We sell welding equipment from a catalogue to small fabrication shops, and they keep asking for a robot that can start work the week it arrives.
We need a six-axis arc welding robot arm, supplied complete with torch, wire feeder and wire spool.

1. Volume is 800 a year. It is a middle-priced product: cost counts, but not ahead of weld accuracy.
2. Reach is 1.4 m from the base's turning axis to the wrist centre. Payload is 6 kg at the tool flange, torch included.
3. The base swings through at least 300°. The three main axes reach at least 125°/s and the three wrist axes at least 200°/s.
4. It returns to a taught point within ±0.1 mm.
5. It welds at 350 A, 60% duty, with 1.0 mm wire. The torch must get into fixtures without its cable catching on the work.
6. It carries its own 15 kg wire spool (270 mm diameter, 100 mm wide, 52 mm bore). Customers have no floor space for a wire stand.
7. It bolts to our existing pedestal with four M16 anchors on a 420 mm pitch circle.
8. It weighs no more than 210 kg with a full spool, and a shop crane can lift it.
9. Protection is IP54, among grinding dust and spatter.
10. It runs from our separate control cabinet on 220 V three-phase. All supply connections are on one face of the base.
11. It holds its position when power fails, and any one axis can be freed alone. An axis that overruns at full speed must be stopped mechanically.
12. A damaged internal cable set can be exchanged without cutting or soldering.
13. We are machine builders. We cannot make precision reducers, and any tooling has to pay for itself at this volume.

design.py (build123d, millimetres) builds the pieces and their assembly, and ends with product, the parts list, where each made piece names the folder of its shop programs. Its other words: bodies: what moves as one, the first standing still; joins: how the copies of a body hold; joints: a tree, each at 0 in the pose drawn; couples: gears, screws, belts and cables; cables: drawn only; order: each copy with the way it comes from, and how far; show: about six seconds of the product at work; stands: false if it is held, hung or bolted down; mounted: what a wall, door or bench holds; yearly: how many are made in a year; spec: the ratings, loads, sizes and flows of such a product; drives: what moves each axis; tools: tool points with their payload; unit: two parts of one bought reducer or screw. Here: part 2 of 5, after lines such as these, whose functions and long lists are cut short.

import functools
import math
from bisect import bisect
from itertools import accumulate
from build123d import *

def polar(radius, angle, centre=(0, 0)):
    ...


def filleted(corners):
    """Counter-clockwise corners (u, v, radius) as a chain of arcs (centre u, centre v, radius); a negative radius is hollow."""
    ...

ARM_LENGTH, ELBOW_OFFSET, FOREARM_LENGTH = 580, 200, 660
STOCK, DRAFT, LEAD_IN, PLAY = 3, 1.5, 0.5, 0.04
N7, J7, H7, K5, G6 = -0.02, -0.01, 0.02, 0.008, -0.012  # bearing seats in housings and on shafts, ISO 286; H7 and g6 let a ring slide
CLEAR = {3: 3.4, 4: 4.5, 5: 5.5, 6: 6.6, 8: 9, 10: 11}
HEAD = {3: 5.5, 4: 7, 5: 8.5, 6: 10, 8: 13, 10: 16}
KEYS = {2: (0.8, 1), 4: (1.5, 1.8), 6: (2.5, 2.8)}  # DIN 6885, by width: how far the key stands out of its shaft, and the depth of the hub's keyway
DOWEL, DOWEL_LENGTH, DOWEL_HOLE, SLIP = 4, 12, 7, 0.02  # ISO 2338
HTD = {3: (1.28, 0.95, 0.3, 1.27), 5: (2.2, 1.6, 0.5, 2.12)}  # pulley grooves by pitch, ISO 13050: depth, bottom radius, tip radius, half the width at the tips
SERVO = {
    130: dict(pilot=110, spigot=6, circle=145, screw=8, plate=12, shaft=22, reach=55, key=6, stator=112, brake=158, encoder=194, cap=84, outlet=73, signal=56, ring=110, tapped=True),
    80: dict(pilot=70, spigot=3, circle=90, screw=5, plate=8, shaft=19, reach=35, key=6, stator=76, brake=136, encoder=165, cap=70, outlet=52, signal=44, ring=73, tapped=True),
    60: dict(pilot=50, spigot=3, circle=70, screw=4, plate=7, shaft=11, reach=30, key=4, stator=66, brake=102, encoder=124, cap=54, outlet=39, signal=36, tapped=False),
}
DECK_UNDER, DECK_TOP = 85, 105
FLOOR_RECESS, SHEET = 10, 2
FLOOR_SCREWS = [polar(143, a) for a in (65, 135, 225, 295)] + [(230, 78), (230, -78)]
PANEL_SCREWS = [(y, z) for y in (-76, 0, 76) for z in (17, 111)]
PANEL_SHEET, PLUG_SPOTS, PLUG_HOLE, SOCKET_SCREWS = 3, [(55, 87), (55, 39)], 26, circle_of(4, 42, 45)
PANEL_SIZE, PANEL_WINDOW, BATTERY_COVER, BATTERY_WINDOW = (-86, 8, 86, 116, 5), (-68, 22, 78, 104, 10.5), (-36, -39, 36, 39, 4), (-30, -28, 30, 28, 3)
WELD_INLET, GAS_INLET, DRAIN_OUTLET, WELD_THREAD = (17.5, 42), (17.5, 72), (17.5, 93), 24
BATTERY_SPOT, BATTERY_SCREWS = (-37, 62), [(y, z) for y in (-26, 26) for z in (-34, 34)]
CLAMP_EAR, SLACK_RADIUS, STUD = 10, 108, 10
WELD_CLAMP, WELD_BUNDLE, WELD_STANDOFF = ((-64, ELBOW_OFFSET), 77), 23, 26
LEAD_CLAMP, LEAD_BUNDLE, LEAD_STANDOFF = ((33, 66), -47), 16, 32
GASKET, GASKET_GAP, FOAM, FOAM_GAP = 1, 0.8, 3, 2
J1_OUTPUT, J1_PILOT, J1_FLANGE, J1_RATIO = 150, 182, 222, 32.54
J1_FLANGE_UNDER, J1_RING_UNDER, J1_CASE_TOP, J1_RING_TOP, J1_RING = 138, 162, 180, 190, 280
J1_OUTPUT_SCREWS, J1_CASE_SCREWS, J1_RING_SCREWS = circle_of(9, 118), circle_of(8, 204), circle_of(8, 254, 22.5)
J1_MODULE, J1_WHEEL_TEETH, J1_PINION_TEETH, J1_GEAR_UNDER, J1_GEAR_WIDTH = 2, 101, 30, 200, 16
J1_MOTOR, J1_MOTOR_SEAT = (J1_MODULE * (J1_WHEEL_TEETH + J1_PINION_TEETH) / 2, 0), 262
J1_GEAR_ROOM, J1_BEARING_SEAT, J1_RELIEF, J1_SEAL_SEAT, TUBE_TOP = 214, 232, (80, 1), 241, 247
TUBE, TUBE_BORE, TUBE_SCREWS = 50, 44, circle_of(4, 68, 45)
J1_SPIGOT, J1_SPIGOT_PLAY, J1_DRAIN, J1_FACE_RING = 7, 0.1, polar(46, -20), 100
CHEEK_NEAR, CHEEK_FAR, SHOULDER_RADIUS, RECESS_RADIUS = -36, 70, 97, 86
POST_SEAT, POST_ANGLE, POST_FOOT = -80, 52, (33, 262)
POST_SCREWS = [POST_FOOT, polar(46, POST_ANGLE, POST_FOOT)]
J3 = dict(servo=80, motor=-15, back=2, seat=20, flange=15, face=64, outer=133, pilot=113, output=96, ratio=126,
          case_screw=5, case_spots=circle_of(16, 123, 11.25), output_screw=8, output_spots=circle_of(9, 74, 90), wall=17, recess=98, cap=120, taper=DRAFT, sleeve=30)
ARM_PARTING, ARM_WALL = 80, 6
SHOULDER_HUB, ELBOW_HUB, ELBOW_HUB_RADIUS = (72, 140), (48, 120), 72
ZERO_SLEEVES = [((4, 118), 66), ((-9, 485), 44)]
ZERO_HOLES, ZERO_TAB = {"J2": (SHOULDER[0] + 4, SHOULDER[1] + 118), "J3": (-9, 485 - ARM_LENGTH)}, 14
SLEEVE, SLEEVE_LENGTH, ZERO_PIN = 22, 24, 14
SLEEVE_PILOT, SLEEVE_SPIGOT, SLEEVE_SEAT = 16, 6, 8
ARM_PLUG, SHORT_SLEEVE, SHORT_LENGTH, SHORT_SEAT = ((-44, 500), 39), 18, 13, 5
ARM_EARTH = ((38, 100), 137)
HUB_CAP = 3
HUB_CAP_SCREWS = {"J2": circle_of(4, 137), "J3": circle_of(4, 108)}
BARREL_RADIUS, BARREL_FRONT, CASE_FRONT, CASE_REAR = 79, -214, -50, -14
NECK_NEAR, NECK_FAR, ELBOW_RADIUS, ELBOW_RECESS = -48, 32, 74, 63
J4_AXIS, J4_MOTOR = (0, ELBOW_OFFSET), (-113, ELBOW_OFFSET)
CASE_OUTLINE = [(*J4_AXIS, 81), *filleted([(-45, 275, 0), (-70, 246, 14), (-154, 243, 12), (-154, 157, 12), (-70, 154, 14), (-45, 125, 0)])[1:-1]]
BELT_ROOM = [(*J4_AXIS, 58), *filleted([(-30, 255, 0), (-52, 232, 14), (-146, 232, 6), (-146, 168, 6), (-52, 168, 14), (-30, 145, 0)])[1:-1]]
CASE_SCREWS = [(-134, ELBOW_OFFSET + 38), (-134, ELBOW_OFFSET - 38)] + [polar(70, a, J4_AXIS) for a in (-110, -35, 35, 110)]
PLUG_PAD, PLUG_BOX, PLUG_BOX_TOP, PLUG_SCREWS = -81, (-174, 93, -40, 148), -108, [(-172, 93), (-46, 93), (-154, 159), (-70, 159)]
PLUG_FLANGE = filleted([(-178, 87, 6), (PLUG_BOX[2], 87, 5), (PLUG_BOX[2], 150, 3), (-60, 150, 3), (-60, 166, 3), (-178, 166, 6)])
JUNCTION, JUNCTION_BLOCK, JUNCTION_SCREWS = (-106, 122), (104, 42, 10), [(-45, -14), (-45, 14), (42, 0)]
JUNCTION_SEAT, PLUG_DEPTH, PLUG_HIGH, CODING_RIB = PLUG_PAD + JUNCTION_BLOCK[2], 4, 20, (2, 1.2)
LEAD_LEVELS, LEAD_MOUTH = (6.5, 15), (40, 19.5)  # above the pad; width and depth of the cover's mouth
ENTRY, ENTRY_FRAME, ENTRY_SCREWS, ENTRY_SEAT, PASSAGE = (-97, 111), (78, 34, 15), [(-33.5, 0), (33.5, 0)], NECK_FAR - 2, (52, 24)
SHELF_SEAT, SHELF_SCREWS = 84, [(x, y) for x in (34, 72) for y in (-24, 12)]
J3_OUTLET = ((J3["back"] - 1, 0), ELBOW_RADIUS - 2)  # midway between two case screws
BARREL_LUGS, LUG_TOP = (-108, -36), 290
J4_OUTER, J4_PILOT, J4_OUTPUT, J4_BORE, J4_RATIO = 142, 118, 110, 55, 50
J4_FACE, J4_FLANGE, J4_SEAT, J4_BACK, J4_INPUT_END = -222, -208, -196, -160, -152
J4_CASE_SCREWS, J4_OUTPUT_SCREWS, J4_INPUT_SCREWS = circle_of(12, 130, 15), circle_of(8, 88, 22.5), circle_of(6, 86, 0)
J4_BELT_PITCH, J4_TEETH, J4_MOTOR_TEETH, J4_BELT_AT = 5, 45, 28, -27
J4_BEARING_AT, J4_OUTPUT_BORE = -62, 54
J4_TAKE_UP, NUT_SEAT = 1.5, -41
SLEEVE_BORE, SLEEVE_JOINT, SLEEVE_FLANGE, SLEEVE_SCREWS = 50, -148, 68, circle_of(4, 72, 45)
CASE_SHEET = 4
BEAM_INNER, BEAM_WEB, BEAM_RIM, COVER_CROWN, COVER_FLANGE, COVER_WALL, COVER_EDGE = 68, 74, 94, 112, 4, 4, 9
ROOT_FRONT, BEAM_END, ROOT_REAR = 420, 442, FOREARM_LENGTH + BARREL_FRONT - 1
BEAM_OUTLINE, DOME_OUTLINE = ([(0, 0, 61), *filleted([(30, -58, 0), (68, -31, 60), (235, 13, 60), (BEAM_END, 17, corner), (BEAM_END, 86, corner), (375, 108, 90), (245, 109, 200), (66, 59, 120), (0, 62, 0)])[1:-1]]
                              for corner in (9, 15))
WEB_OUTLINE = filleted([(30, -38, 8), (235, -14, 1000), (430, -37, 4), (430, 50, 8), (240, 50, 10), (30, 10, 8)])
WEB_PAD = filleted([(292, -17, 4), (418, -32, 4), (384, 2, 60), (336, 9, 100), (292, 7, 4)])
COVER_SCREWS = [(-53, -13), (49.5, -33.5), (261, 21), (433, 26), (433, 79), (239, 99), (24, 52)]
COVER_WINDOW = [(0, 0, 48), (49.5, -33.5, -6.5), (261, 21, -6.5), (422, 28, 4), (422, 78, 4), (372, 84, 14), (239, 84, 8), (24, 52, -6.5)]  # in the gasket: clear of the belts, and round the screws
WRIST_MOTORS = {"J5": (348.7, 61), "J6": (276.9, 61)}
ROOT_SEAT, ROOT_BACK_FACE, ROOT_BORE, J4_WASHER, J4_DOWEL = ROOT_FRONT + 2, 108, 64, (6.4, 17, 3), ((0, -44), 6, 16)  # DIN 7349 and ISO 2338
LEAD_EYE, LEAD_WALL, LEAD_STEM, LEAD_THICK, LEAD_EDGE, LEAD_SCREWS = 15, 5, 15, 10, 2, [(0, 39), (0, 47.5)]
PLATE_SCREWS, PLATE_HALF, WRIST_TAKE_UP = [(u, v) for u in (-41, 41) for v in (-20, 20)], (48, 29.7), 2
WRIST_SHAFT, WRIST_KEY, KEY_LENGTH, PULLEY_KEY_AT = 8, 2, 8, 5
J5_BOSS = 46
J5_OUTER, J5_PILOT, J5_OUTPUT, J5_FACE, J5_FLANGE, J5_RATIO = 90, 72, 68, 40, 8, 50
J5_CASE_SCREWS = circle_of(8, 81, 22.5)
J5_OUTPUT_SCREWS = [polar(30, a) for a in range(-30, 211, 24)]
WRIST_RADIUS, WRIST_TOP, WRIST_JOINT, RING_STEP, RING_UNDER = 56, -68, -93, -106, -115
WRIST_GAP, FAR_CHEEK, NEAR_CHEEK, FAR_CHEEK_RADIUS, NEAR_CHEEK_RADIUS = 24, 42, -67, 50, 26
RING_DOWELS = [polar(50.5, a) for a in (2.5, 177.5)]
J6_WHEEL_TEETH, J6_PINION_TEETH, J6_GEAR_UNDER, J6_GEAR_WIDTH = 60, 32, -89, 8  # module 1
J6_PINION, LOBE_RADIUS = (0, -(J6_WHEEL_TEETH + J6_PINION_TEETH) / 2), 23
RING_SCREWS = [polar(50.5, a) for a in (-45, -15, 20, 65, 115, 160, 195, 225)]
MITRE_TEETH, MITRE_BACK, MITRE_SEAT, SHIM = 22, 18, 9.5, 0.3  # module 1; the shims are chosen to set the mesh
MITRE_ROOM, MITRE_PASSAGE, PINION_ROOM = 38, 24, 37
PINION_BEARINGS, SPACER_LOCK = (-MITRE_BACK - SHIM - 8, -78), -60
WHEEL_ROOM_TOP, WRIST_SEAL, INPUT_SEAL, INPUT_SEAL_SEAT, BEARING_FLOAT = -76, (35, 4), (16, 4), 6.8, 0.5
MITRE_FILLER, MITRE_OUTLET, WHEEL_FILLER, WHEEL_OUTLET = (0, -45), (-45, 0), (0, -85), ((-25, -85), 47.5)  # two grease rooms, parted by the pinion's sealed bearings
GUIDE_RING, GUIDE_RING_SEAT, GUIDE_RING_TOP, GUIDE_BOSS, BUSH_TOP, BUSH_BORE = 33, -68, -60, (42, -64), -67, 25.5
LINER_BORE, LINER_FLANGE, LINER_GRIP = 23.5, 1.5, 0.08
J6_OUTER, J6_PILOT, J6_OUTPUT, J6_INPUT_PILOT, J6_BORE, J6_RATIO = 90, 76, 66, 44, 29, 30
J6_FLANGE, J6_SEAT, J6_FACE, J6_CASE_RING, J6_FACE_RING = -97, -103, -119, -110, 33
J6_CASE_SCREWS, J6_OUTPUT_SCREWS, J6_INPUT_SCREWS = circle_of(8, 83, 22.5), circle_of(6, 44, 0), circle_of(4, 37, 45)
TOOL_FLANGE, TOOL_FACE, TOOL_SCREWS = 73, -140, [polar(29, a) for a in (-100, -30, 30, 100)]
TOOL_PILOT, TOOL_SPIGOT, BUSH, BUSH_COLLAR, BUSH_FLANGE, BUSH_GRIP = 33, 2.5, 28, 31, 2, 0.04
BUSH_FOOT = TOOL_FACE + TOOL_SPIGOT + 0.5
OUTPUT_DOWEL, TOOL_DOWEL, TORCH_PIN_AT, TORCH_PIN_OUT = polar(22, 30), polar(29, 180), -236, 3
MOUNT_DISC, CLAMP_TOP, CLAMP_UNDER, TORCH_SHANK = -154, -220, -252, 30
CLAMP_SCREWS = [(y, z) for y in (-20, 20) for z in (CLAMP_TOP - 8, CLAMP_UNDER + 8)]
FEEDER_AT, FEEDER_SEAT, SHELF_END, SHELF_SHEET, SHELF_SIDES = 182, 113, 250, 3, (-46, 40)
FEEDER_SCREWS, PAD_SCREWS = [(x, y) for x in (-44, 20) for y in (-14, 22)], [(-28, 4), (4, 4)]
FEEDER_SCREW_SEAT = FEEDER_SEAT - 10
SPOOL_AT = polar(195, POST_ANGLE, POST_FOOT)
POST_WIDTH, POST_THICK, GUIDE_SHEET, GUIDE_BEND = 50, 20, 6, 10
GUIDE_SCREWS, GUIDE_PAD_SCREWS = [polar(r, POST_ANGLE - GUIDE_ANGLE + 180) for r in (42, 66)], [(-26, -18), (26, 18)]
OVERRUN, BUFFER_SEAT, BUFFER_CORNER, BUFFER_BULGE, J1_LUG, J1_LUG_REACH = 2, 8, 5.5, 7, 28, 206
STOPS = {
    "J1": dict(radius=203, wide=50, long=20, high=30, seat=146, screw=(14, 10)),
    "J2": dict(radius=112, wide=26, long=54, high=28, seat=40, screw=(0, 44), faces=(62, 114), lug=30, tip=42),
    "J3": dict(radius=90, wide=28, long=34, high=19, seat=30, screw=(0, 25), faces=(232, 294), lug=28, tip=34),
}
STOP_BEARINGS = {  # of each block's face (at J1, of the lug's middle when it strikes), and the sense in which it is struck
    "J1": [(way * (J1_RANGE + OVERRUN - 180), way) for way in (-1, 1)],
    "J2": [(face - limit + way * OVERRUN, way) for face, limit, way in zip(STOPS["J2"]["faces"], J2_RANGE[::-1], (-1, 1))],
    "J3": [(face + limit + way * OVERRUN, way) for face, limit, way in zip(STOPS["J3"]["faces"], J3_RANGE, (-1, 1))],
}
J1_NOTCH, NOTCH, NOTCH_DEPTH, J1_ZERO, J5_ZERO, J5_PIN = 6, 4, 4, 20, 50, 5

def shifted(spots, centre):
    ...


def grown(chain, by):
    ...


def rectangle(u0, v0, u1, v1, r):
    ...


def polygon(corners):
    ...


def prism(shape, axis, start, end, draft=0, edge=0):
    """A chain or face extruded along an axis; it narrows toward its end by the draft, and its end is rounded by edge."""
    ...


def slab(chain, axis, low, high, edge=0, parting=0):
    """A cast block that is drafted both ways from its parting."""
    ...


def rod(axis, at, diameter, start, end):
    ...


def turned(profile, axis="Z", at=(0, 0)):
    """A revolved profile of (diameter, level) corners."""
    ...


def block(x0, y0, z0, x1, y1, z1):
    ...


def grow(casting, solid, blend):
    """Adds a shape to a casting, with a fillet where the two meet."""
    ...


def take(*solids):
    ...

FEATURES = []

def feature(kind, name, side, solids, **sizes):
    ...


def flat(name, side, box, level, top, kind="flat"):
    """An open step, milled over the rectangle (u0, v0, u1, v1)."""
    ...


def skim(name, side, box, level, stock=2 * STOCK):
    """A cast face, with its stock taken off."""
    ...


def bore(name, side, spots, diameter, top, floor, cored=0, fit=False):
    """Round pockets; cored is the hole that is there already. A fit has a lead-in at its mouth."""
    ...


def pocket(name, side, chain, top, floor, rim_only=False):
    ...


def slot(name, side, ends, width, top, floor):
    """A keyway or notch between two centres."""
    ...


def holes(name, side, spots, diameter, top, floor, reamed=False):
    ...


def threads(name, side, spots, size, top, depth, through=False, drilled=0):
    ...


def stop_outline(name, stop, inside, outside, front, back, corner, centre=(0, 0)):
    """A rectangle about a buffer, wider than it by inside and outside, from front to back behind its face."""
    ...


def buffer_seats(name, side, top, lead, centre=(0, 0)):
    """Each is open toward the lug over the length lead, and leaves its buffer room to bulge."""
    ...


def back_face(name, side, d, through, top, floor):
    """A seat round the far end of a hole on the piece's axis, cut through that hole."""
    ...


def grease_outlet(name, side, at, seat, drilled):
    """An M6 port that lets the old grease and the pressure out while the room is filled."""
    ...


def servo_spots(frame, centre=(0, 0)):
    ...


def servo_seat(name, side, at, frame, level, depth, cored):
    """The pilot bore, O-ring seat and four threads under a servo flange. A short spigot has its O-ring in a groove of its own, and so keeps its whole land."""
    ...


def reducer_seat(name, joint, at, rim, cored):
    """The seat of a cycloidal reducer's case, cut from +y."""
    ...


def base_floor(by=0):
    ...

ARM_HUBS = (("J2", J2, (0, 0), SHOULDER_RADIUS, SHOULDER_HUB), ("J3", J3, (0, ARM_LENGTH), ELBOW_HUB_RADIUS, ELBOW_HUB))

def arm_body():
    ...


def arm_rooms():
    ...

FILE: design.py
def make_lower_arm():
    with BuildPart() as arm:
        add(arm_body())
        take(*arm_rooms())
        for name, joint, at, radius, (near, far) in ARM_HUBS:
            mouth, seat = max(near, joint["seat"] + joint["flange"] + joint["case_screw"] + 2), joint["face"] + joint["wall"]
            bore(name + " hub face", "-Y", [at], 2 * radius + 2, near - STOCK - 1, near, cored=joint["output"] - 8)
            if mouth > near:
                bore(name + " screw head room", "-Y", [at], joint["outer"] + 3, near, mouth, cored=joint["output"] - 8)
            bore(name + " output pilot", "-Y", [at], joint["output"] + PLAY, mouth, joint["face"], fit=True)
            bore(name + " cap seat", "+Y", [at], joint["cap"], far + 3, far - HUB_CAP, cored=joint["recess"] - 8)
            bore(name + " screw recess", "+Y", [at], joint["recess"], far - HUB_CAP, seat)
            threads(name + " grease filler", "+Y", [at], 6, seat, joint["wall"], through=True)
            holes(name + " output screws", "+Y", shifted(joint["output_spots"], at), CLEAR[joint["output_screw"]], seat, joint["face"])
            threads(name + " cap screws", "+Y", shifted(HUB_CAP_SCREWS[name], at), 4, far - HUB_CAP, 9)
        flat("Gate", "-Y", (-20, -SHOULDER_RADIUS - 15, 20, 2 - SHOULDER_RADIUS), ARM_PARTING + 11, SHOULDER_HUB[0] - STOCK)
        for at, level in ZERO_SLEEVES:
            bore("Sleeve seat", "-Y", [at], 36, level - 3, level)
            bore("Sleeve pilot", "-Y", [at], SLEEVE_PILOT, level, level + SLEEVE_SPIGOT + 0.5, fit=True)
            threads("Sleeve screw", "-Y", [at], 8, level + SLEEVE_SPIGOT + 0.5, 13)
        bore("Short sleeve seat", "-Y", [ARM_PLUG[0]], SHORT_SLEEVE + 1, STOPS["J3"]["tip"], ARM_PLUG[1])
        threads("Short sleeve screw", "-Y", [ARM_PLUG[0]], 8, ARM_PLUG[1], 13)
        bore("Earth seat", "+Y", [ARM_EARTH[0]], 20, ARM_EARTH[1] + 3, ARM_EARTH[1])  # left bare
        threads("Earth screw", "+Y", [ARM_EARTH[0]], 5, ARM_EARTH[1], 9)
    return arm.part


def junction_outline(by=0):
    (x, z), (length, width, _) = JUNCTION, JUNCTION_BLOCK
    return grown(rectangle(x - length / 2, z - width / 2, x + length / 2, z + width / 2, 5), by)


@functools.cache
def elbow_body():
    with BuildPart() as elbow:
        ends = slab(rectangle(BARREL_FRONT - STOCK - 2, 60, CASE_REAR + STOCK + 4, 340, 5), "Y", -170, 100)
        case = slab(rectangle(CASE_FRONT - STOCK - 4, 60, CASE_REAR + STOCK + 4.5, 340, 5), "Y", -170, 100)
        add(rod("X", J4_AXIS, 2 * BARREL_RADIUS, -230, 10) & ends)
        for x in BARREL_LUGS:
            grow(elbow, slab(filleted([(x - 34, 258, 6), (x + 13, 258, 6), (x + 11, LUG_TOP, 6), (x - 11, LUG_TOP, 6), (x - 17, 281, 8)]), "Y", -36, 36, 4), 6)
        neck = filleted([(74, 0, 0), (58, 78, 10), (-28, 82, 8), (-34, 156, 8), (-140, 156, 8), (-138, 54, 20), (-73, -16, 12), (-62, -42, 0)])[1:-1]
        grow(elbow, slab([(0, 0, ELBOW_RADIUS), *neck], "Y", NECK_NEAR, NECK_FAR, (5, 0)), 8)
        grow(elbow, slab(filleted([(-58, -30, 10), (-50, 150, 8), (-200, 150, 8), (-195, 122, 20), (-150, 56, 60)]), "Y", -13, 22, 5), 8)
        add(prism(CASE_OUTLINE, "X", -70, 10) & case)
        grow(elbow, slab(rectangle(-30, 56, 88, SHELF_SEAT + STOCK + 1, 5), "Y", -40, NECK_FAR - 7, 3), 5)
        add(prism(filleted([(-181, 85, 7), (-34, 85, 7), (-34, 150, 5), (-58, 150, 3), (-58, 169, 5), (-180, 169, 7)]), "Y", 0, PLUG_PAD - STOCK, 1))
        add(prism(rectangle(-32, -108, 14, -62, 4), "Y", 0, ZERO_TAB, DRAFT))
        stop = STOPS["J3"]
        add(prism(filleted([(56, 26, 4), (97, 44, 6), (78, SHELF_SEAT - 1, 4), (40, SHELF_SEAT - 1, 4)]), "Y", 0, NECK_FAR, DRAFT))  # ledge under the rear buffer
        add([prism(stop_outline("J3", at, 0, 1, stop["long"] - 3, stop["long"] + 22, 4), "Y", 0, stop["seat"] + stop["high"] - 1, 1, 2) for at in STOP_BEARINGS["J3"]])  # they back the buffers
    return elbow.part


@functools.cache
def elbow_rooms():
    barrel = turned([(0, -250), (110, -250), (110, -158), (132, -150), (132, -82), (114, -72), (86, -72), (86, 25), (0, 25)], "X", J4_AXIS)
    belt = prism(BELT_ROOM, "X", 25, CASE_FRONT + 11)
    recess = prism([(0, 0, ELBOW_RECESS)], "Y", NECK_NEAR - 30, J3["motor"] - STOCK, 1, 3)
    channel = prism(rectangle(-54, 20, -30, 83, 8), "Y", NECK_NEAR - 30, -32)
    (x, z), (length, width) = ENTRY, PASSAGE
    plugs = prism(junction_outline(-2), "Y", -115, JUNCTION_SEAT - 2).fuse(prism(rectangle(-144, 104, -74, 138, 8), "Y", JUNCTION_SEAT - 3, -44))
    passage = prism(rectangle(x - length / 2, z - width / 2, x + length / 2, z + width / 2, 5), "Y", JUNCTION_SEAT - 4, 65)  # both harness plugs pass it
    neck = prism(filleted([(-98, 34, 10), (-62, 70, 10), (-62, 112, 10), (-126, 112, 10), (-126, 62, 10)]), "Y", 8, -36)
    hub = turned([(0, -22), (38, -22), (38, J3["back"] + 1), (106, J3["back"] + 1), (106, 65), (0, 65)], "Y")
    return [barrel.fuse(belt), recess.fuse(channel, hub), plugs.fuse(passage, neck)]

def make_elbow_housing():
    with BuildPart() as elbow:
        add(elbow_body())
        take(*elbow_rooms())
        reducer_seat("J3", J3, (0, 0), NECK_FAR, 38)
        buffer_seats("J3", "+Y", ELBOW_HUB[0] + 1, 8)
        pocket("Sleeve way", "+Y", stop_outline("J3", STOP_BEARINGS["J3"][0], 1, 5, -60, 13, BUFFER_CORNER), NECK_FAR, ZERO_SLEEVES[1][1] - SLEEVE_LENGTH - 2)
        (x, z), (length, width, _) = ENTRY, ENTRY_FRAME
        pocket("Entry frame seat", "+Y", rectangle(x - length / 2 - 6, z - width / 2 - 0.5, x + length / 2 + 0.5, z + width / 2 + 0.5, 5.5), NECK_FAR + 6, ENTRY_SEAT)
        threads("Entry frame screws", "+Y", shifted(ENTRY_SCREWS, ENTRY), 5, ENTRY_SEAT, 12)
        bore("Weld lead clamp seat", "+Y", [WELD_CLAMP[0]], 18, WELD_CLAMP[1] + 6, WELD_CLAMP[1])
        threads("Weld lead clamp", "+Y", [WELD_CLAMP[0]], 6, WELD_CLAMP[1], STUD + 2)
        bore("Wrist lead clamp seat", "-Y", [LEAD_CLAMP[0]], 14, LEAD_CLAMP[1] - 3, LEAD_CLAMP[1])
        threads("Wrist lead clamp", "-Y", [LEAD_CLAMP[0]], 6, LEAD_CLAMP[1], STUD + 2)
        bore("J3 motor seat", "-Y", [(0, 0)], 118, J3["motor"] - STOCK - 3, J3["motor"], cored=38)
        servo_seat("J3 motor", "-Y", (0, 0), 80, J3["motor"], 9.5, cored=38)
        grease_outlet("J3", "+X", *J3_OUTLET, 17)
        pocket("J4 motor seat", "-Y", rectangle(-86, 140, CASE_FRONT, 260, 11), -156, PLUG_PAD)
        pocket("Plug box seat", "-Y", filleted([(-192, 78, 11), (-14, 78, 11), (-14, 152, 11), (CASE_FRONT - 2, 152, 1), (CASE_FRONT - 2, 182, 11), (-192, 182, 11)]), PLUG_PAD - STOCK - 1, PLUG_PAD)
        threads("Plug box screws", "-Y", PLUG_SCREWS, 4, PLUG_PAD, 9)
        pocket("Junction seat", "-Y", junction_outline(0.5), PLUG_PAD, JUNCTION_SEAT)
        threads("Junction screws", "-Y", shifted(JUNCTION_SCREWS, JUNCTION), 3, JUNCTION_SEAT, 7)
        holes("Zero pin hole", "-Y", [ZERO_HOLES["J3"]], ZERO_PIN, 0, ZERO_TAB + 1, reamed=True)
        holes("Zero gauge holes", "-Y", shifted([(-15, 0), (15, 0)], ZERO_HOLES["J3"]), 4, 0, ZERO_TAB)
        skim("J4 rim", "-X", (-82, 118, 82, 282), BARREL_FRONT)
        slot("J4 zero notch", "-X", shifted([(BARREL_RADIUS + by, 0) for by in (-10, 3)], J4_AXIS), NOTCH, BARREL_FRONT, BARREL_FRONT + NOTCH_DEPTH)
        bore("J4 flange recess", "-X", [J4_AXIS], J4_OUTER + 1, BARREL_FRONT, J4_SEAT, cored=110)
        bore("J4 pilot", "-X", [J4_AXIS], J4_PILOT + PLAY, J4_SEAT, J4_BACK + 8, cored=110, fit=True)
        threads("J4 case screws", "-X", shifted(J4_CASE_SCREWS, J4_AXIS), 5, J4_SEAT, 15)
        skim("Belt case face", "+X", (-156, 117, 84, 284), CASE_REAR, 8)
        bore("J4 bearing seat", "+X", [J4_AXIS], 95 + N7, CASE_FRONT + 11, J4_BEARING_AT, cored=86, fit=True)
        threads("Belt cover screws", "+X", CASE_SCREWS, 4, CASE_REAR, 10)
        pocket("J4 nut plate seat", "+X", rectangle(J4_MOTOR[0] - 32, J4_MOTOR[1] - 31, J4_MOTOR[0] + 32, J4_MOTOR[1] + 31, 5.5), CASE_FRONT + 12, NUT_SEAT)
        bore("J4 motor window", "+X", [J4_MOTOR], SERVO[60]["pilot"] + 2 * J4_TAKE_UP, NUT_SEAT, CASE_FRONT - 1)  # the motor slides in it to tighten the belt
        holes("J4 motor screws", "+X", servo_spots(60, J4_MOTOR), 4 + 2 * J4_TAKE_UP, NUT_SEAT, CASE_FRONT)
        pocket("Shelf seat", "+Y", rectangle(-17, SHELF_SEAT, 104, SHELF_SEAT + 24, 11), ELBOW_HUB[0] + 1, -47)
        threads("Shelf screws", "+Z", SHELF_SCREWS, 6, SHELF_SEAT, 13)
        bore("Eyebolt seat", "+Z", [(BARREL_LUGS[1], 0)], 26, LUG_TOP + 1, LUG_TOP - 2)
        threads("Eyebolt", "+Z", [(BARREL_LUGS[1], 0)], 10, LUG_TOP - 2, 19)  # for DIN 580 M10; with the turret's two pads the robot hangs from three points
    return elbow.part


def screw_bosses(radius, start, end):
    return [prism([(*at, radius)], "Y", start, end, DRAFT) for at in COVER_SCREWS]


@functools.cache
def forearm_body():
    with BuildPart() as forearm:
        add(slab(grown(BEAM_OUTLINE, 2), "Y", -BEAM_RIM - STOCK, BEAM_RIM + STOCK))
        add(slab(WEB_OUTLINE, "Y", -BEAM_WEB - 1, BEAM_WEB + 1, 3))
        add([prism(WEB_PAD, "Y", way * BEAM_INNER, way * (BEAM_WEB + 4), 10, 1.5) for way in (-1, 1)])
        root = turned([(0, 335), (140, 335), (2 * BARREL_RADIUS, ROOT_FRONT - 4), (2 * BARREL_RADIUS, 460), (0, 460)], "X")
        add(root & slab(filleted([(ROOT_REAR + STOCK + 2, -95, 5), (ROOT_REAR + STOCK + 2, 84, 5), (330, 84, 5), (330, -16, 5), (ROOT_FRONT - 5, -33, 8), (ROOT_FRONT - 5, -95, 5)]), "Y", -100, 100))
        for way in (-1, 1):
            well = prism(grown(BEAM_OUTLINE, -6), "Y", way * (BEAM_RIM + STOCK), way * (BEAM_WEB + STOCK), 2)
            take(well.cut(*screw_bosses(7, way * BEAM_WEB, way * (BEAM_RIM + 5))))
    return forearm.part


@functools.cache
def forearm_rooms():
    channel = prism(filleted([(-90, -115, 5), (ROOT_FRONT, -115, 5), (ROOT_FRONT, 87, 8), (374, 102, 84), (246, 103, 194), (192, 88, 2), (186, 140, 5), (-90, 140, 5)]), "Y", -BEAM_INNER, BEAM_INNER)
    boss = turned([(0, J5_BOSS), (108, J5_BOSS), (112, J5_BOSS + 2), (114, BEAM_INNER + 1), (0, BEAM_INNER + 1)], "Y")
    return [channel.cut(boss).fuse(rod("X", (0, 0), 50, ROOT_FRONT - 5, 480), *[prism([(0, 0, 33)], "Y", 0, way * 115, 1) for way in (-1, 1)])]


def plate_spots(name):
    return shifted(PLATE_SCREWS, WRIST_MOTORS[name])


def make_forearm():
    with BuildPart() as forearm:
        add(forearm_body())
        take(*forearm_rooms())
        for side, name, way in (("+Y", "J5", 1), ("-Y", "J6", -1)):
            (x, z), seat = WRIST_MOTORS[name], PLATE_HALF[0] + WRIST_TAKE_UP + 0.5
            skim("Cover seat", side, (-66, -66, 447, 115), way * BEAM_RIM)
            threads("Cover screws", side, COVER_SCREWS, 4, way * BEAM_RIM, 9)
            bore("Wrist drive seat", side, [(0, 0)], J5_OUTER + 2, way * (BEAM_WEB + STOCK + 1), way * BEAM_WEB, cored=62)
            bore("Wrist drive pilot", side, [(0, 0)], J5_PILOT + PLAY, way * BEAM_WEB, J5_BOSS - 1 if way > 0 else 1 - BEAM_INNER, cored=62, fit=True)
            threads("Wrist drive screws", side, J5_CASE_SCREWS, 4, way * BEAM_WEB, 9 if way > 0 else BEAM_WEB - BEAM_INNER, through=way < 0)
            pocket("Motor plate seat", side, rectangle(x - seat, z - 30.5, x + seat, z + 30.5, 6.5), way * (BEAM_WEB + STOCK + 1), way * BEAM_WEB)
            pocket("Motor window", side, rectangle(x - 34, z - 30.3, x + 34, z + 30.3, 3.5), way * BEAM_WEB, way * (BEAM_INNER - 1))
            pocket("Motor plug notch", side, rectangle(x + way * 34 - 7, z - 11, x + way * 34 + 7, z + 11, 3.5), way * BEAM_WEB, way * (BEAM_INNER - 1))
            threads("Motor plate screws", side, plate_spots(name), 4, way * BEAM_WEB, BEAM_WEB - BEAM_INNER, through=True)
        holes("J5 zero pin hole", "+Y", [(-J5_ZERO, 0)], J5_PIN, BEAM_WEB + STOCK, J5_BOSS - 1, reamed=True)
        skim("Root face", "+X", (-82, -82, 82, 112), ROOT_REAR)
        slot("J4 zero notch", "+X", [(BARREL_RADIUS + by, 0) for by in (-10, 3)], NOTCH, ROOT_REAR, ROOT_REAR - NOTCH_DEPTH)
        bore("J4 output pilot", "+X", [(0, 0)], J4_OUTPUT + PLAY, ROOT_REAR, FOREARM_LENGTH + J4_FACE, cored=50, fit=True)
        bore("Sleeve recess", "+X", [(0, 0)], SLEEVE_FLANGE + 0.4, FOREARM_LENGTH + J4_FACE, FOREARM_LENGTH + J4_FACE - BUSH_FLANGE, cored=50)
        bore("Torch cable passage", "+X", [(0, 0)], ROOT_BORE, FOREARM_LENGTH + J4_FACE - BUSH_FLANGE, ROOT_FRONT - 2, cored=50)
        back_face("J4 screw seat", "+X", ROOT_BACK_FACE, ROOT_BORE, ROOT_SEAT, ROOT_FRONT - 2)
        holes("J4 output screws", "+X", J4_OUTPUT_SCREWS, CLEAR[6], FOREARM_LENGTH + J4_FACE, ROOT_SEAT)
        holes("J4 dowel", "+X", [J4_DOWEL[0]], J4_DOWEL[1], FOREARM_LENGTH + J4_FACE, FOREARM_LENGTH + J4_FACE - J4_DOWEL[2] / 2 - 1, reamed=True)
        threads("Lead holder screws", "+X", LEAD_SCREWS, 4, FOREARM_LENGTH + J4_FACE, FOREARM_LENGTH + J4_FACE - ROOT_SEAT, through=True)
    return forearm.part


@functools.cache
def cover_body(way):
    """way: -1 for the near cover, 1 for the far one."""
    seat, flange, crown = (way * level for level in (BEAM_RIM - 1.5, BEAM_RIM + COVER_FLANGE, COVER_CROWN))
    with BuildPart() as cover:
        add(prism(BEAM_OUTLINE, "Y", seat, flange, DRAFT, 1.5))
        dome = prism(grown(DOME_OUTLINE, -2.5), "Y", way * BEAM_RIM, crown, 6, COVER_EDGE)
        add(dome.cut(*[turned([(0, flange), (13, flange), (18, crown + way), (0, crown + way)], "Y", at) for at in COVER_SCREWS]))
    return cover.part


@functools.cache
def cover_rooms(way):
    seat, crown = way * (BEAM_RIM - 1.5), way * COVER_CROWN
    hollow = prism(grown(DOME_OUTLINE, -4.5), "Y", seat - way * 15, crown - way * COVER_WALL, 6, COVER_EDGE - COVER_WALL)
    return [hollow.cut(*[turned([(0, seat), (19, seat), (24, crown), (0, crown)], "Y", at) for at in COVER_SCREWS])]


def forearm_cover(way):
    with BuildPart() as cover:
        add(cover_body(way))
        take(*cover_rooms(way))
        side = "+Y" if way < 0 else "-Y"
        flat("Gate", side, (BEAM_END - 0.5, 18, BEAM_END + 10, 86), way * (BEAM_RIM + COVER_FLANGE + 1), way * (BEAM_RIM - 2))
        skim("Seat", side, (-64, -64, 445, 113), way * BEAM_RIM, 3)
        holes("Screw holes", side, COVER_SCREWS, CLEAR[4], way * BEAM_RIM, way * (BEAM_RIM + COVER_FLANGE))
    return cover.part


def make_near_cover():
    return forearm_cover(-1)


def make_far_cover():
    return forearm_cover(1)


@functools.cache
def wrist_body():
    with BuildPart() as wrist:
        add(prism([(0, 0, WRIST_RADIUS)], "Z", WRIST_JOINT - 1, WRIST_TOP, edge=3))
        grow(wrist, prism([(*J6_PINION, LOBE_RADIUS)], "Z", WRIST_JOINT - 1, WRIST_TOP + 1, edge=3), 7)
        add(rod("Z", J6_PINION, 38, WRIST_TOP - 5, 0))
        add(prism([(0, 0, GUIDE_BOSS[0] / 2)], "Z", WRIST_TOP - 1, GUIDE_BOSS[1], edge=1.5))
        grow(wrist, prism([(0, 0, NEAR_CHEEK_RADIUS)], "Y", NEAR_CHEEK - 1, -WRIST_GAP, edge=3), 5)
        add(prism([(0, 0, FAR_CHEEK_RADIUS), (-26, WRIST_TOP - 6, 4), (26, WRIST_TOP - 6, 4)], "Y", FAR_CHEEK + 1, WRIST_GAP, edge=2))
        add(prism(polygon([(16.5, WRIST_TOP - 1), (WRIST_GAP + 1, WRIST_TOP - 1), (WRIST_GAP + 1, -50)]), "X", -24, 24))
    return wrist.part


@functools.cache
def wrist_rooms():
    """The near cheek and the rib under it are cast hollow, so that they freeze before the disc that feeds them."""
    mitre = prism([(0, 0, MITRE_ROOM / 2)], "Y", NEAR_CHEEK - 40, -WRIST_GAP - 6, edge=2)
    pinion = prism([(*J6_PINION, (PINION_ROOM - STOCK) / 2)], "Z", WRIST_JOINT - 80, PINION_BEARINGS[1] - STOCK / 2, edge=3)
    return [mitre, pinion.fuse(rod("Z", J6_PINION, MITRE_PASSAGE - STOCK, WRIST_JOINT, 0)).cut(mitre)]


def make_wrist_body():
    with BuildPart() as wrist:
        add(wrist_body())
        take(*wrist_rooms())
        skim("Ring joint", "-Z", (-60, -72, 60, 60), WRIST_JOINT, 2)
        bore("Wheel room", "-Z", [(0, 0)], 70, WRIST_JOINT, WHEEL_ROOM_TOP)
        bore("Seal and guide ring seat", "-Z", [(0, 0)], WRIST_SEAL[0], WHEEL_ROOM_TOP, GUIDE_RING_SEAT, fit=True)
        bore("Torch cable passage", "-Z", [(0, 0)], GUIDE_RING, GUIDE_RING_SEAT, GUIDE_BOSS[1] + 1)
        bore("Pinion room", "-Z", [J6_PINION], PINION_ROOM, WRIST_JOINT, PINION_BEARINGS[1])
        bore("Pinion bearing seat", "-Z", [J6_PINION], 26 + H7, PINION_BEARINGS[1], PINION_BEARINGS[0] + 8, fit=True)
        bore("Mitre gear passage", "-Z", [J6_PINION], MITRE_PASSAGE, PINION_BEARINGS[0] + 8, -5)
        threads("Ring screws", "-Z", RING_SCREWS, 5, WRIST_JOINT, 11)
        holes("Ring dowels", "-Z", RING_DOWELS, DOWEL, WRIST_JOINT, WRIST_JOINT + DOWEL_HOLE, reamed=True)
        skim("Far cheek", "+Y", (-54, -60, 54, 54), FAR_CHEEK, 2)
        bore("J5 output pilot", "+Y", [(0, 0)], J5_OUTPUT + PLAY, FAR_CHEEK, J5_FACE, fit=True)
        holes("J5 output screws", "+Y", J5_OUTPUT_SCREWS, CLEAR[3], J5_FACE, WRIST_GAP)
        holes("J5 zero pin hole", "+Y", [(0, -J5_ZERO)], J5_PIN, FAR_CHEEK, FAR_CHEEK - 8, reamed=True)
        bore("Wheel room filler seat", "+Y", [WHEEL_FILLER], 12, WRIST_RADIUS + 1, WRIST_RADIUS - 1)
        threads("Wheel room filler", "+Y", [WHEEL_FILLER], 6, WRIST_RADIUS - 1, 8, drilled=21)
        grease_outlet("Wheel room", "+X", *WHEEL_OUTLET, 27)
        grease_outlet("Mitre room", "+X", MITRE_OUTLET, NEAR_CHEEK_RADIUS - 1.5, 10)
        bore("Near cheek", "-Y", [(0, 0)], 2 * NEAR_CHEEK_RADIUS + 4, NEAR_CHEEK - 2, NEAR_CHEEK)
        bore("Support bearing seat", "-Y", [(0, 0)], 42 + N7, NEAR_CHEEK, NEAR_CHEEK + 7, cored=MITRE_ROOM, fit=True)
        bore("Lock screw seat", "-Y", [(0, SPACER_LOCK)], 8, NEAR_CHEEK - 1, J6_PINION[1] - 18)
        threads("Spacer lock screw", "-Y", [(0, SPACER_LOCK)], 4, J6_PINION[1] - 18, 6, through=True)
        bore("Mitre room filler seat", "+Z", [MITRE_FILLER], 12, NEAR_CHEEK_RADIUS + 1, NEAR_CHEEK_RADIUS - 1)
        threads("Mitre room filler", "+Z", [MITRE_FILLER], 6, NEAR_CHEEK_RADIUS - 1, 6.5, through=True)
    return wrist.part


def plug_cover_body():
    x0, z0, x1, z1 = PLUG_BOX
    with BuildPart() as cover:
        add(prism(PLUG_FLANGE, "Y", PLUG_PAD + 1.5, PLUG_PAD - COVER_FLANGE, DRAFT))
        notches = [turned([(0, PLUG_PAD - COVER_FLANGE), (9, PLUG_PAD - COVER_FLANGE), (11, PLUG_BOX_TOP - 1), (0, PLUG_BOX_TOP - 1)], "Y", at) for at in PLUG_SCREWS[:2]]
        add(prism(rectangle(x0, z0, x1 - 1, z1, 4), "Y", PLUG_PAD, PLUG_BOX_TOP, 3, 2).cut(*notches))
    return cover.part


def plug_cover_rooms():
    x0, z0, x1, z1 = PLUG_BOX
    room = prism(rectangle(x0 + 3.5, z0 + 3.5, x1 - 4.5, z1 - 3.5, 4), "Y", PLUG_PAD + 12, PLUG_BOX_TOP + COVER_WALL, 3, 2)
    return [room.cut(*[turned([(0, PLUG_PAD + 13), (16, PLUG_PAD + 13), (18, PLUG_BOX_TOP), (0, PLUG_BOX_TOP)], "Y", at) for at in PLUG_SCREWS[:2]])]


def make_plug_cover():
    with BuildPart() as cover:
        add(plug_cover_body())
        take(*plug_cover_rooms())
        flat("Gate", "+Y", (-180, 77, -38, 87.4), PLUG_PAD - COVER_FLANGE - 1, PLUG_PAD + 2)
        skim("Seat", "+Y", (-180, 85, -38, 168), PLUG_PAD, 3)
        flat("Lead mouth", "+Y", (PLUG_BOX[2] - 16, JUNCTION[1] - LEAD_MOUTH[0] / 2, PLUG_BOX[2] + 1, JUNCTION[1] + LEAD_MOUTH[0] / 2), PLUG_PAD - LEAD_MOUTH[1], PLUG_PAD)
        holes("Screw holes", "+Y", PLUG_SCREWS, CLEAR[4], PLUG_PAD, PLUG_PAD - COVER_FLANGE)
    return cover.part


# ---- Turned pieces and gears. Profiles are (diameter, level) corners: the outside from low to high, then the bore from high to low. ----


def lathe(axis, outside, inside=(), edge=LEAD_IN):
    """A turned blank with its end corners chamfered."""
    def broken(steps, way):
        (d0, z0), (d1, z1) = steps[0], steps[-1]
        along = math.copysign(edge, z1 - z0)
        return [(d0 - 2 * way * edge, z0), (d0, z0 + along), *steps[1:-1], (d1, z1 - along), (d1 - 2 * way * edge, z1)]

    outside, inside = broken(outside, 1), broken(inside, -1) if inside else []
    FEATURES.append(dict(kind="turn", axis=axis, outside=outside, inside=inside))
    add(turned(outside + (inside or [(0, outside[-1][1]), (0, outside[0][1])]), axis))


def stepped(start, *steps):
    """Corners of cylinders in a row; each step is (diameter, level at which it ends)."""
    return [corner for (_, begin), (d, end) in zip([(0, start), *steps], steps) for corner in ((d, begin), (d, end))]


def flank(module, teeth, radius, backlash):
    """Half the angle that an involute tooth covers at that radius; pressure angle 20 degrees."""
    involute = lambda r: math.tan(a := math.acos(min(module * teeth / 2 * math.cos(math.radians(20)) / r, 1))) - a
    return math.degrees((math.pi * module / 2 - backlash) / (module * teeth) + involute(module * teeth / 2) - involute(radius))


def spur(module, teeth):
    root, pitch, tip = (module * (teeth / 2 + k) for k in (-1.25, 0, 1))
    edges = []
    for k in range(teeth):
        rise, fall, after = ([polar(r, 360 * n / teeth + way * flank(module, teeth, r, 0.06 * module)) for r in (root, pitch, tip)] for n, way in ((k, -1), (k, 1), (k + 1, -1)))
        edges += [Edge.make_three_point_arc(*rise), Edge.make_three_point_arc(rise[2], polar(tip, 360 * k / teeth), fall[2]),
                  Edge.make_three_point_arc(*fall[::-1]), Edge.make_line(fall[0], after[0])]
    return Face(Wire(edges))


def hobbed(module, teeth, low, high):
    FEATURES.append(dict(kind="hob", module=module, teeth=teeth, low=low, high=high))
    take(rod("Z", (0, 0), module * (teeth + 4), low, high).cut(prism(spur(module, teeth), "Z", low - 1, high + 1)))


def pulley_size(pitch, teeth):
    """Outside diameter of an HTD pulley, ISO 13050."""
    return pitch * teeth / math.pi - {3: 0.76, 5: 1.14}[pitch]


def pulley_outline(pitch, teeth):
    """Three arcs to a groove, the first groove toward +u: tip, bottom and tip, with flared flanks between."""
    (depth, bottom, tip, half), radius = HTD[pitch], pulley_size(pitch, teeth) / 2
    aside = math.degrees(math.asin(half / (radius - tip)))
    groove = [(radius - tip - 0.03, -aside, tip), (radius - depth + bottom, 0, -bottom), (radius - tip - 0.03, aside, tip)]
    return [(*polar(reach, 360 * k / teeth + by), r) for k in range(teeth) for reach, by, r in groove]


def pulley_grooves(pitch, teeth, axis, low, high):
    return rod(axis, (0, 0), pulley_size(pitch, teeth) + 2, low, high).cut(prism(pulley_outline(pitch, teeth), axis, low - 1, high + 1))


def make_j1_ring():
    with BuildPart() as ring:
        lathe("Z", stepped(J1_RING_UNDER, (J1_RING - 2, J1_RING_TOP - 14), (J1_RING, J1_RING_TOP), (J1_GEAR_ROOM - J1_SPIGOT_PLAY, J1_RING_TOP + J1_SPIGOT)), stepped(J1_RING_TOP + J1_SPIGOT, (J1_PILOT + PLAY, J1_RING_UNDER)))
        threads("Reducer screws", "-Z", J1_CASE_SCREWS, 8, J1_RING_UNDER, 18)
        holes("Turret screws", "-Z", J1_RING_SCREWS, CLEAR[10], J1_RING_UNDER, J1_RING_TOP)
    return ring.part


def make_cable_tube():
    with BuildPart() as tube:
        lathe("Z", stepped(DECK_UNDER - 4, (80, DECK_UNDER), (TUBE, TUBE_TOP + 2)), stepped(TUBE_TOP + 2, (TUBE_BORE, DECK_UNDER - 4)), 1)
        holes("Flange screws", "-Z", TUBE_SCREWS, CLEAR[4], DECK_UNDER - 4, DECK_UNDER)
    return tube.part


def key_top(shaft, key):
    return shaft / 2 + KEYS[key][0]


def keyway_top(shaft, key):
    return shaft / 2 + KEYS[key][1]


def shaft_keyway(name, axis, middle):
    """A closed keyway toward +x, in a wrist shaft that lies along y or z."""
    ends = [(middle + way * (KEY_LENGTH - WRIST_KEY) / 2, 0)[::1 if axis == "Y" else -1] for way in (-1, 1)]
    slot(name, "+X", ends, WRIST_KEY, WRIST_SHAFT / 2, key_top(WRIST_SHAFT, WRIST_KEY) - WRIST_KEY)


def make_j1_pinion():
    servo, low = SERVO[130], J1_GEAR_UNDER - 1
    high, seat, keyway = J1_MOTOR_SEAT - servo["spigot"] - 1, J1_MOTOR_SEAT - servo["reach"] - 1, keyway_top(servo["shaft"], servo["key"])
    with BuildPart() as pinion:
        lathe("Z", stepped(low, (J1_MODULE * (J1_PINION_TEETH + 2), low + J1_GEAR_WIDTH + 2), (38, high)), stepped(high, (servo["shaft"] + 0.02, seat), (32, low)))
        hobbed(J1_MODULE, J1_PINION_TEETH, low, low + J1_GEAR_WIDTH + 2)
        feature("keyway", "Keyway", "+Z", [block(0, -servo["key"] / 2, seat, keyway, servo["key"] / 2, high)], w=servo["key"], to=keyway, top=high, floor=seat)
    return pinion.part


def make_pinion_washer():
    with BuildPart() as washer:
        lathe("Z", stepped(0, (30, 3)), stepped(3, (CLEAR[6], 0)), 0.3)
    return washer.part


def make_j4_drive_tube():
    outside, (low, high) = pulley_size(J4_BELT_PITCH, J4_TEETH), (J4_BELT_AT - 5, J4_BELT_AT + 6)
    with BuildPart() as tube:
        lathe("X", stepped(J4_INPUT_END - 2, (100, J4_INPUT_END + 6), (77, J4_BEARING_AT), (75 + K5, low - 1), (outside, high)), stepped(high, (J4_BORE, J4_INPUT_END), (96 + PLAY, J4_INPUT_END - 2)), 0.3)
        holes("Flange screws", "-X", J4_INPUT_SCREWS, CLEAR[4], J4_INPUT_END, J4_INPUT_END + 6)
        feature("grooves", "Pulley teeth HTD 5M", "+X", [pulley_grooves(J4_BELT_PITCH, J4_TEETH, "X", low, high + 1)], count=J4_TEETH, chain=pulley_outline(J4_BELT_PITCH, J4_TEETH), top=high, floor=low)
    return tube.part


def make_guide_sleeve():
    """It keeps the cables off the fast-running drive tube."""
    seat = CASE_REAR + GASKET_GAP + CASE_SHEET
    with BuildPart() as sleeve:
        lathe("X", stepped(SLEEVE_JOINT, (J4_OUTPUT_BORE - 0.4, seat), (84, seat + 6)), stepped(seat + 6, (SLEEVE_BORE, SLEEVE_JOINT)), 0.8)
        holes("Flange screws", "+X", SLEEVE_SCREWS, CLEAR[4], seat + 6, seat)
    return sleeve.part


def make_forearm_sleeve():
    """It turns with the forearm, and keeps the cables off the casting and the wave generator."""
    low, high = ROOT_SEAT + 0.2 - FOREARM_LENGTH, SLEEVE_JOINT - 1
    with BuildPart() as sleeve:
        lathe("X", stepped(low, (ROOT_BORE - 0.4, J4_FACE - BUSH_FLANGE), (SLEEVE_FLANGE, J4_FACE), (J4_OUTPUT_BORE - 0.2, high)), stepped(high, (SLEEVE_BORE, low)), 0.8)
    return sleeve.part

def make_j6_input_housing():
    """The wrist's support bearing floats on its nose; the J5 reducer alone locates the wrist. The seal between its bearings keeps the grease off the belt.
    The shaft slides in with the gear's bearing on it; the pulley's bearing is then pressed home by both rings at once."""
    low, high = -BEAM_WEB - J5_FLANGE, NEAR_CHEEK + 7
    with BuildPart() as housing:
        lathe("Y", stepped(low, (J5_OUTER, -BEAM_WEB), (J5_PILOT, -BEAM_INNER - 0.5), (33, NEAR_CHEEK - BEARING_FLOAT), (30 + G6, high)),
              stepped(high, (25, low + 17), (19 + H7, low + 11), (INPUT_SEAL[0], low + INPUT_SEAL_SEAT), (14, low + 6), (19 + J7, low)), 0.3)
        holes("Flange screws", "-Y", J5_CASE_SCREWS, CLEAR[4], low, -BEAM_WEB)
    return housing.part


def make_j6_input_shaft():
    back = J6_PINION[1] - MITRE_BACK
    with BuildPart() as shaft:
        lathe("Y", stepped(-104, (WRIST_SHAFT + K5, back - 1), (11, back - SHIM), (WRIST_SHAFT - SLIP, back + MITRE_SEAT)), edge=0.3)
        shaft_keyway("Pulley keyway", "Y", -BEAM_WEB - J5_FLANGE - PULLEY_KEY_AT)
        shaft_keyway("Gear keyway", "Y", back + MITRE_SEAT / 2)
    return shaft.part


def make_j6_pinion_shaft():
    low, high = J6_GEAR_UNDER - 1, J6_GEAR_UNDER + J6_GEAR_WIDTH + 1
    with BuildPart() as shaft:
        lathe("Z", stepped(low, (J6_PINION_TEETH + 2, high), (14, PINION_BEARINGS[1]), (10 + K5, -MITRE_BACK - SHIM), (WRIST_SHAFT - SLIP, MITRE_SEAT - MITRE_BACK)), edge=0.3)
        hobbed(1, J6_PINION_TEETH, low, high)
        shaft_keyway("Gear keyway", "Z", MITRE_SEAT / 2 - MITRE_BACK)
    return shaft.part


def make_bearing_spacer():
    low, high = PINION_BEARINGS[1] + 8, PINION_BEARINGS[0]
    with BuildPart() as spacer:
        lathe("Z", stepped(low, (25.9, high)), stepped(high, (21, low)), 0.3)
    return spacer.part


def make_j6_wheel():
    low, high = J6_GEAR_UNDER, J6_GEAR_UNDER + J6_GEAR_WIDTH
    with BuildPart() as wheel:
        lathe("Z", stepped(low, (J6_WHEEL_TEETH + 2, high)), stepped(high, (J6_BORE, low + 1.5), (J6_INPUT_PILOT + PLAY, low)), 0.3)
        hobbed(1, J6_WHEEL_TEETH, low, high)
        holes("Screw holes", "+Z", J6_INPUT_SCREWS, CLEAR[3], high, low + 1.5)
    return wheel.part


def make_tool_flange():
    """A hollow wrist has its maker's own screw pattern: the cable's bore leaves no room for that of ISO 9409-1."""
    with BuildPart() as flange:
        lathe("Z", stepped(TOOL_FACE, (TOOL_FLANGE, RING_UNDER - 1)),
              stepped(RING_UNDER - 1, (J6_OUTPUT + PLAY, J6_FACE), (BUSH_COLLAR + 0.2, J6_FACE - BUSH_FLANGE), (BUSH - BUSH_GRIP, TOOL_FACE + TOOL_SPIGOT + 0.5), (TOOL_PILOT + PLAY, TOOL_FACE)))
        bore("Counterbores", "-Z", J6_OUTPUT_SCREWS, 8, TOOL_FACE, J6_FACE - 10)
        holes("Reducer screws", "-Z", J6_OUTPUT_SCREWS, CLEAR[4], J6_FACE - 10, J6_FACE)
        threads("Tool screws", "-Z", TOOL_SCREWS, 5, TOOL_FACE, 12)
        holes("Reducer dowel", "-Z", [OUTPUT_DOWEL], DOWEL, TOOL_FACE, J6_FACE + 1, reamed=True)
        holes("Tool dowel", "-Z", [TOOL_DOWEL], DOWEL + SLIP, TOOL_FACE, TOOL_FACE + DOWEL_HOLE, reamed=True)
        slot("J6 zero notch", "-Z", [(by - TOOL_FLANGE / 2, 0) for by in (1, -5)], NOTCH, TOOL_FACE, TOOL_FACE + NOTCH_DEPTH)
    return flange.part


def make_wrist_bush():
    """The inner wall of the J6 grease room, which keeps the torch cable off the fast-running wheel and wave generator.
    It is pressed into the tool flange, its collar is shut in under the reducer, and the lip seal runs on its ground outside."""
    with BuildPart() as bush:
        lathe("Z", stepped(BUSH_FOOT, (BUSH, J6_FACE - BUSH_FLANGE), (BUSH_COLLAR, J6_FACE - 0.1), (BUSH, BUSH_TOP)), stepped(BUSH_TOP, (BUSH_BORE, BUSH_FOOT)), LEAD_IN)
    return bush.part


def make_bush_liner():
    """It keeps the torch cable off the steel. Its flange is shut in between the bush and the guide ring."""
    top = BUSH_TOP + LINER_FLANGE
    with BuildPart() as liner:
        lathe("Z", stepped(BUSH_FOOT, (BUSH_BORE + LINER_GRIP, BUSH_TOP), (BUSH - 0.5, top)), stepped(top, (LINER_BORE, BUSH_FOOT)), 0.3)
    return liner.part


def make_guide_ring():
    """The torch cable bends over its flared mouth, and the top of the bush runs in it beside the seal."""
    low, step, throat = WHEEL_ROOM_TOP + WRIST_SEAL[1], BUSH_TOP + LINER_FLANGE + 0.5, LINER_BORE - 0.5
    mouth = [(throat + 6, GUIDE_RING_TOP), (throat + 2, GUIDE_RING_TOP - 2.5), (throat, step + 1), (throat, step)]
    with BuildPart() as ring:
        lathe("Z", stepped(low, (WRIST_SEAL[0] - PLAY, GUIDE_RING_SEAT), (GUIDE_RING - 0.2, GUIDE_RING_TOP)), mouth + stepped(step, (BUSH + 0.15, low)), 0.3)
    return ring.part


def make_torch_mount():
    with BuildPart() as mount:
        outside = [(46, CLAMP_UNDER), (46, CLAMP_UNDER + 1), (72, CLAMP_UNDER + 16), (72, TOOL_FACE), (TOOL_PILOT, TOOL_FACE), (TOOL_PILOT, TOOL_FACE + TOOL_SPIGOT)]
        lathe("Z", outside, stepped(TOOL_FACE + TOOL_SPIGOT, (27, MOUNT_DISC), (TORCH_SHANK, CLAMP_UNDER)), 0.3)
        holes("Flange screws", "+Z", TOOL_SCREWS, CLEAR[5], TOOL_FACE, MOUNT_DISC - 2)
        holes("Tool dowel", "+Z", [TOOL_DOWEL], DOWEL, TOOL_FACE, TOOL_FACE - DOWEL_HOLE, reamed=True)
        flat("Clamp face", "+X", (-38, CLAMP_UNDER - 1, 38, MOUNT_DISC), -0.5, 37)
        flat("Torch cable bay", "+X", (-38, CLAMP_TOP, 38, MOUNT_DISC), -17.5, -0.5)
        threads("Clamp screws", "+X", CLAMP_SCREWS, 4, -0.5, 9)
        holes("Torch pin", "+X", [(0, TORCH_PIN_AT)], DOWEL, 1 - TORCH_SHANK / 2, TORCH_PIN_OUT - TORCH_SHANK / 2 - DOWEL_LENGTH, reamed=True)
        for side, way in (("+Y", 1), ("-Y", -1)):
            flat("Side", side, (-38, CLAMP_UNDER - 1, 2, MOUNT_DISC), way * 25, way * 37)
    return mount.part


def make_zero_sleeve():
    """Its bore takes the zero pin."""
    with BuildPart() as sleeve:
        lathe("Z", stepped(-SLEEVE_SPIGOT, (SLEEVE_PILOT - SLIP, 0), (SLEEVE, SLEEVE_LENGTH)), stepped(SLEEVE_LENGTH, (ZERO_PIN, SLEEVE_SEAT), (CLEAR[8], -SLEEVE_SPIGOT)))
    return sleeve.part


def make_short_sleeve():
    with BuildPart() as sleeve:
        lathe("Z", stepped(0, (SHORT_SLEEVE, SHORT_LENGTH)), stepped(SHORT_LENGTH, (HEAD[8] + 0.6, SHORT_SEAT), (CLEAR[8], 0)))
    return sleeve.part


# ---- Milled pieces ----


def blank(chain, low, high):
    FEATURES.append(dict(kind="blank", chain=chain, low=low, high=high))
    add(prism(chain, "Z", low, high))


def make_wrist_ring():
    y, reach = J6_PINION[1], WRIST_RADIUS + 7
    blend = (reach ** 2 - (LOBE_RADIUS + 7) ** 2 + y ** 2) / (2 * y)
    across = math.sqrt((reach + 0.05) ** 2 - blend ** 2) + 0.05
    with BuildPart() as ring:
        blank([(0, 0, WRIST_RADIUS), (-across, blend, -7), (*J6_PINION, LOBE_RADIUS), (across, blend, -7)], RING_UNDER, WRIST_JOINT)
        bore("Reducer flange recess", "+Z", [(0, 0)], J6_OUTER + 0.4, WRIST_JOINT, J6_SEAT)
        bore("Reducer pilot", "+Z", [(0, 0)], J6_PILOT + PLAY, J6_SEAT, RING_UNDER - 1, fit=True)
        threads("Reducer screws", "+Z", J6_CASE_SCREWS, 3, J6_SEAT, 7)
        holes("Ring screws", "+Z", RING_SCREWS, CLEAR[5], WRIST_JOINT, RING_UNDER)
        holes("Dowels", "+Z", RING_DOWELS, DOWEL + SLIP, WRIST_JOINT, WRIST_JOINT - DOWEL_HOLE, reamed=True)
        feature("step", "Step under the lobe", "-Z", [rod("Z", (0, 0), 150, RING_UNDER, RING_STEP).cut(rod("Z", (0, 0), 2 * WRIST_RADIUS - 1, RING_UNDER, RING_STEP))],
                d=2 * WRIST_RADIUS - 1, top=RING_UNDER, floor=RING_STEP)
        slot("J6 zero notch", "-Z", [(by - WRIST_RADIUS, 0) for by in (8, -3)], NOTCH, RING_UNDER, RING_UNDER + NOTCH_DEPTH)
    return ring.part


def make_torch_clamp():
    with BuildPart() as clamp:
        blank(filleted([(0.5, -25, 0.5), (13, -25, 1), (21, -12, 1), (21, 12, 1), (13, 25, 1), (0.5, 25, 0.5)]), CLAMP_UNDER, CLAMP_TOP)
        bore("Torch seat", "+Z", [(0, 0)], TORCH_SHANK, CLAMP_TOP, CLAMP_UNDER - 1)
        bore("Screw seats", "+X", CLAMP_SCREWS, 8, 21, 11.5)
        holes("Screw holes", "+X", CLAMP_SCREWS, CLEAR[4], 11.5, 0.5)
    return clamp.part


def make_lead_holder():
    """It turns the wrist motors' leads with the forearm, so that they twist in the sleeves and not at their plugs.
    They are pressed in through the gap, and the torch cable slides on the rounded outside."""
    eye, rim, half, end = (0, LEAD_EYE), LEAD_BUNDLE / 2 + LEAD_WALL, LEAD_STEM / 2, ROOT_BACK_FACE / 2 - 5
    neck = LEAD_EYE + math.sqrt((rim + 5.1) ** 2 - (half + 5) ** 2)
    with BuildPart() as holder:
        blank([(*eye, rim), (half + 5, neck, -5), (half - 4, end, 4), (4 - half, end, 4), (-half - 5, neck, -5)], 0, LEAD_THICK)
        bore("Eye", "+Z", [eye], LEAD_BUNDLE, LEAD_THICK, -1)
        fillet([edge for face in holder.faces().filter_by(Axis.Z) for edge in face.edges()], LEAD_EDGE)
        slot("Gap", "+Z", [polar(reach, 25, eye) for reach in (4, rim + 4)], 5, LEAD_THICK, -1)
        holes("Screw holes", "+Z", LEAD_SCREWS, CLEAR[4], LEAD_THICK, 0)
    return holder.part


def make_feeder_pad():
    low = SHELF_SEAT + SHELF_SHEET
    with BuildPart() as pad:
        blank(rectangle(-58, -28, 34, 34, 4), low, FEEDER_SEAT)
        holes("Feeder screws", "+Z", FEEDER_SCREWS, CLEAR[6], FEEDER_SEAT, FEEDER_SCREW_SEAT)
        bore("Counterbores", "-Z", FEEDER_SCREWS, 13, low, FEEDER_SCREW_SEAT)
        threads("Shelf screws", "-Z", PAD_SCREWS, 6, low, 15)
    return pad.part


def make_spool_post():
    reach = math.dist(POST_FOOT, SPOOL_AT)
    foot = [(math.dist(POST_FOOT, at), 0) for at in POST_SCREWS]
    with BuildPart() as post:
        add(block(-14, -POST_WIDTH / 2, 0, reach + 30, POST_WIDTH / 2, POST_THICK))
        bore("Counterbores", "+Z", foot, 18, POST_THICK, 9)
        holes("Screw holes", "+Z", foot, CLEAR[10], 9, 0)
        holes("Axle screw", "+Z", [(reach, 0)], CLEAR[10], POST_THICK, 0)
        threads("Guide arm screws", "+Z", [(reach - math.hypot(*at), 0) for at in GUIDE_SCREWS], 6, POST_THICK, 13)
    return post.part


# ---- Sheet pieces. Each flat lies in XY from z = 0. ----


def plate(chain, thickness, rounds=(), windows=(), tapped=()):
    """rounds: (spots, diameter); windows: chains; tapped: (spots, thread)."""
    FEATURES.append(dict(kind="plate", chain=chain, thickness=thickness, rounds=rounds, windows=windows, tapped=tapped))
    add(prism(chain, "Z", 0, thickness))
    take(*[rod("Z", at, d, 0, thickness) for spots, d in (*rounds, *tapped) for at in spots], *[prism(window, "Z", 0, thickness) for window in windows])


def make_floor_plate():
    with BuildPart() as sheet:
        plate(base_floor(4), SHEET, [(FLOOR_SCREWS, CLEAR[4])])
    return sheet.part


def make_floor_gasket():
    with BuildPart() as gasket:
        plate(base_floor(4), FOAM, [(FLOOR_SCREWS, CLEAR[4])], [base_floor(-10)])
    return gasket.part


def make_connector_panel():
    window = [(u + BATTERY_SPOT[0], v + BATTERY_SPOT[1], r) for u, v, r in rectangle(*BATTERY_WINDOW)]
    with BuildPart() as panel:
        plate(rectangle(*PANEL_SIZE), PANEL_SHEET, [(PANEL_SCREWS, CLEAR[5]), (PLUG_SPOTS, PLUG_HOLE + 0.6), ([WELD_INLET], WELD_THREAD + 0.5), ([GAS_INLET, DRAIN_OUTLET], 10.5)], [window],
              [(shifted(BATTERY_SCREWS, BATTERY_SPOT) + [at for spot in PLUG_SPOTS for at in shifted(SOCKET_SCREWS, spot)], 3)])
    return panel.part


def make_panel_gasket():
    with BuildPart() as gasket:
        plate(rectangle(*PANEL_SIZE), GASKET, [(PANEL_SCREWS, CLEAR[5])], [rectangle(*PANEL_WINDOW)])
    return gasket.part


def make_battery_gasket():
    with BuildPart() as gasket:
        plate(rectangle(*BATTERY_COVER), GASKET, [(BATTERY_SCREWS, CLEAR[3])], [rectangle(*BATTERY_WINDOW)])
    return gasket.part


def make_plug_cover_gasket():
    with BuildPart() as gasket:
        plate(PLUG_FLANGE, GASKET, [(PLUG_SCREWS, CLEAR[4])], [junction_outline(0.5)])
    return gasket.part


def make_cover_gasket():
    """The same one fits under both forearm covers."""
    with BuildPart() as gasket:
        plate(BEAM_OUTLINE, GASKET, [(COVER_SCREWS, CLEAR[4])], [COVER_WINDOW])
    return gasket.part
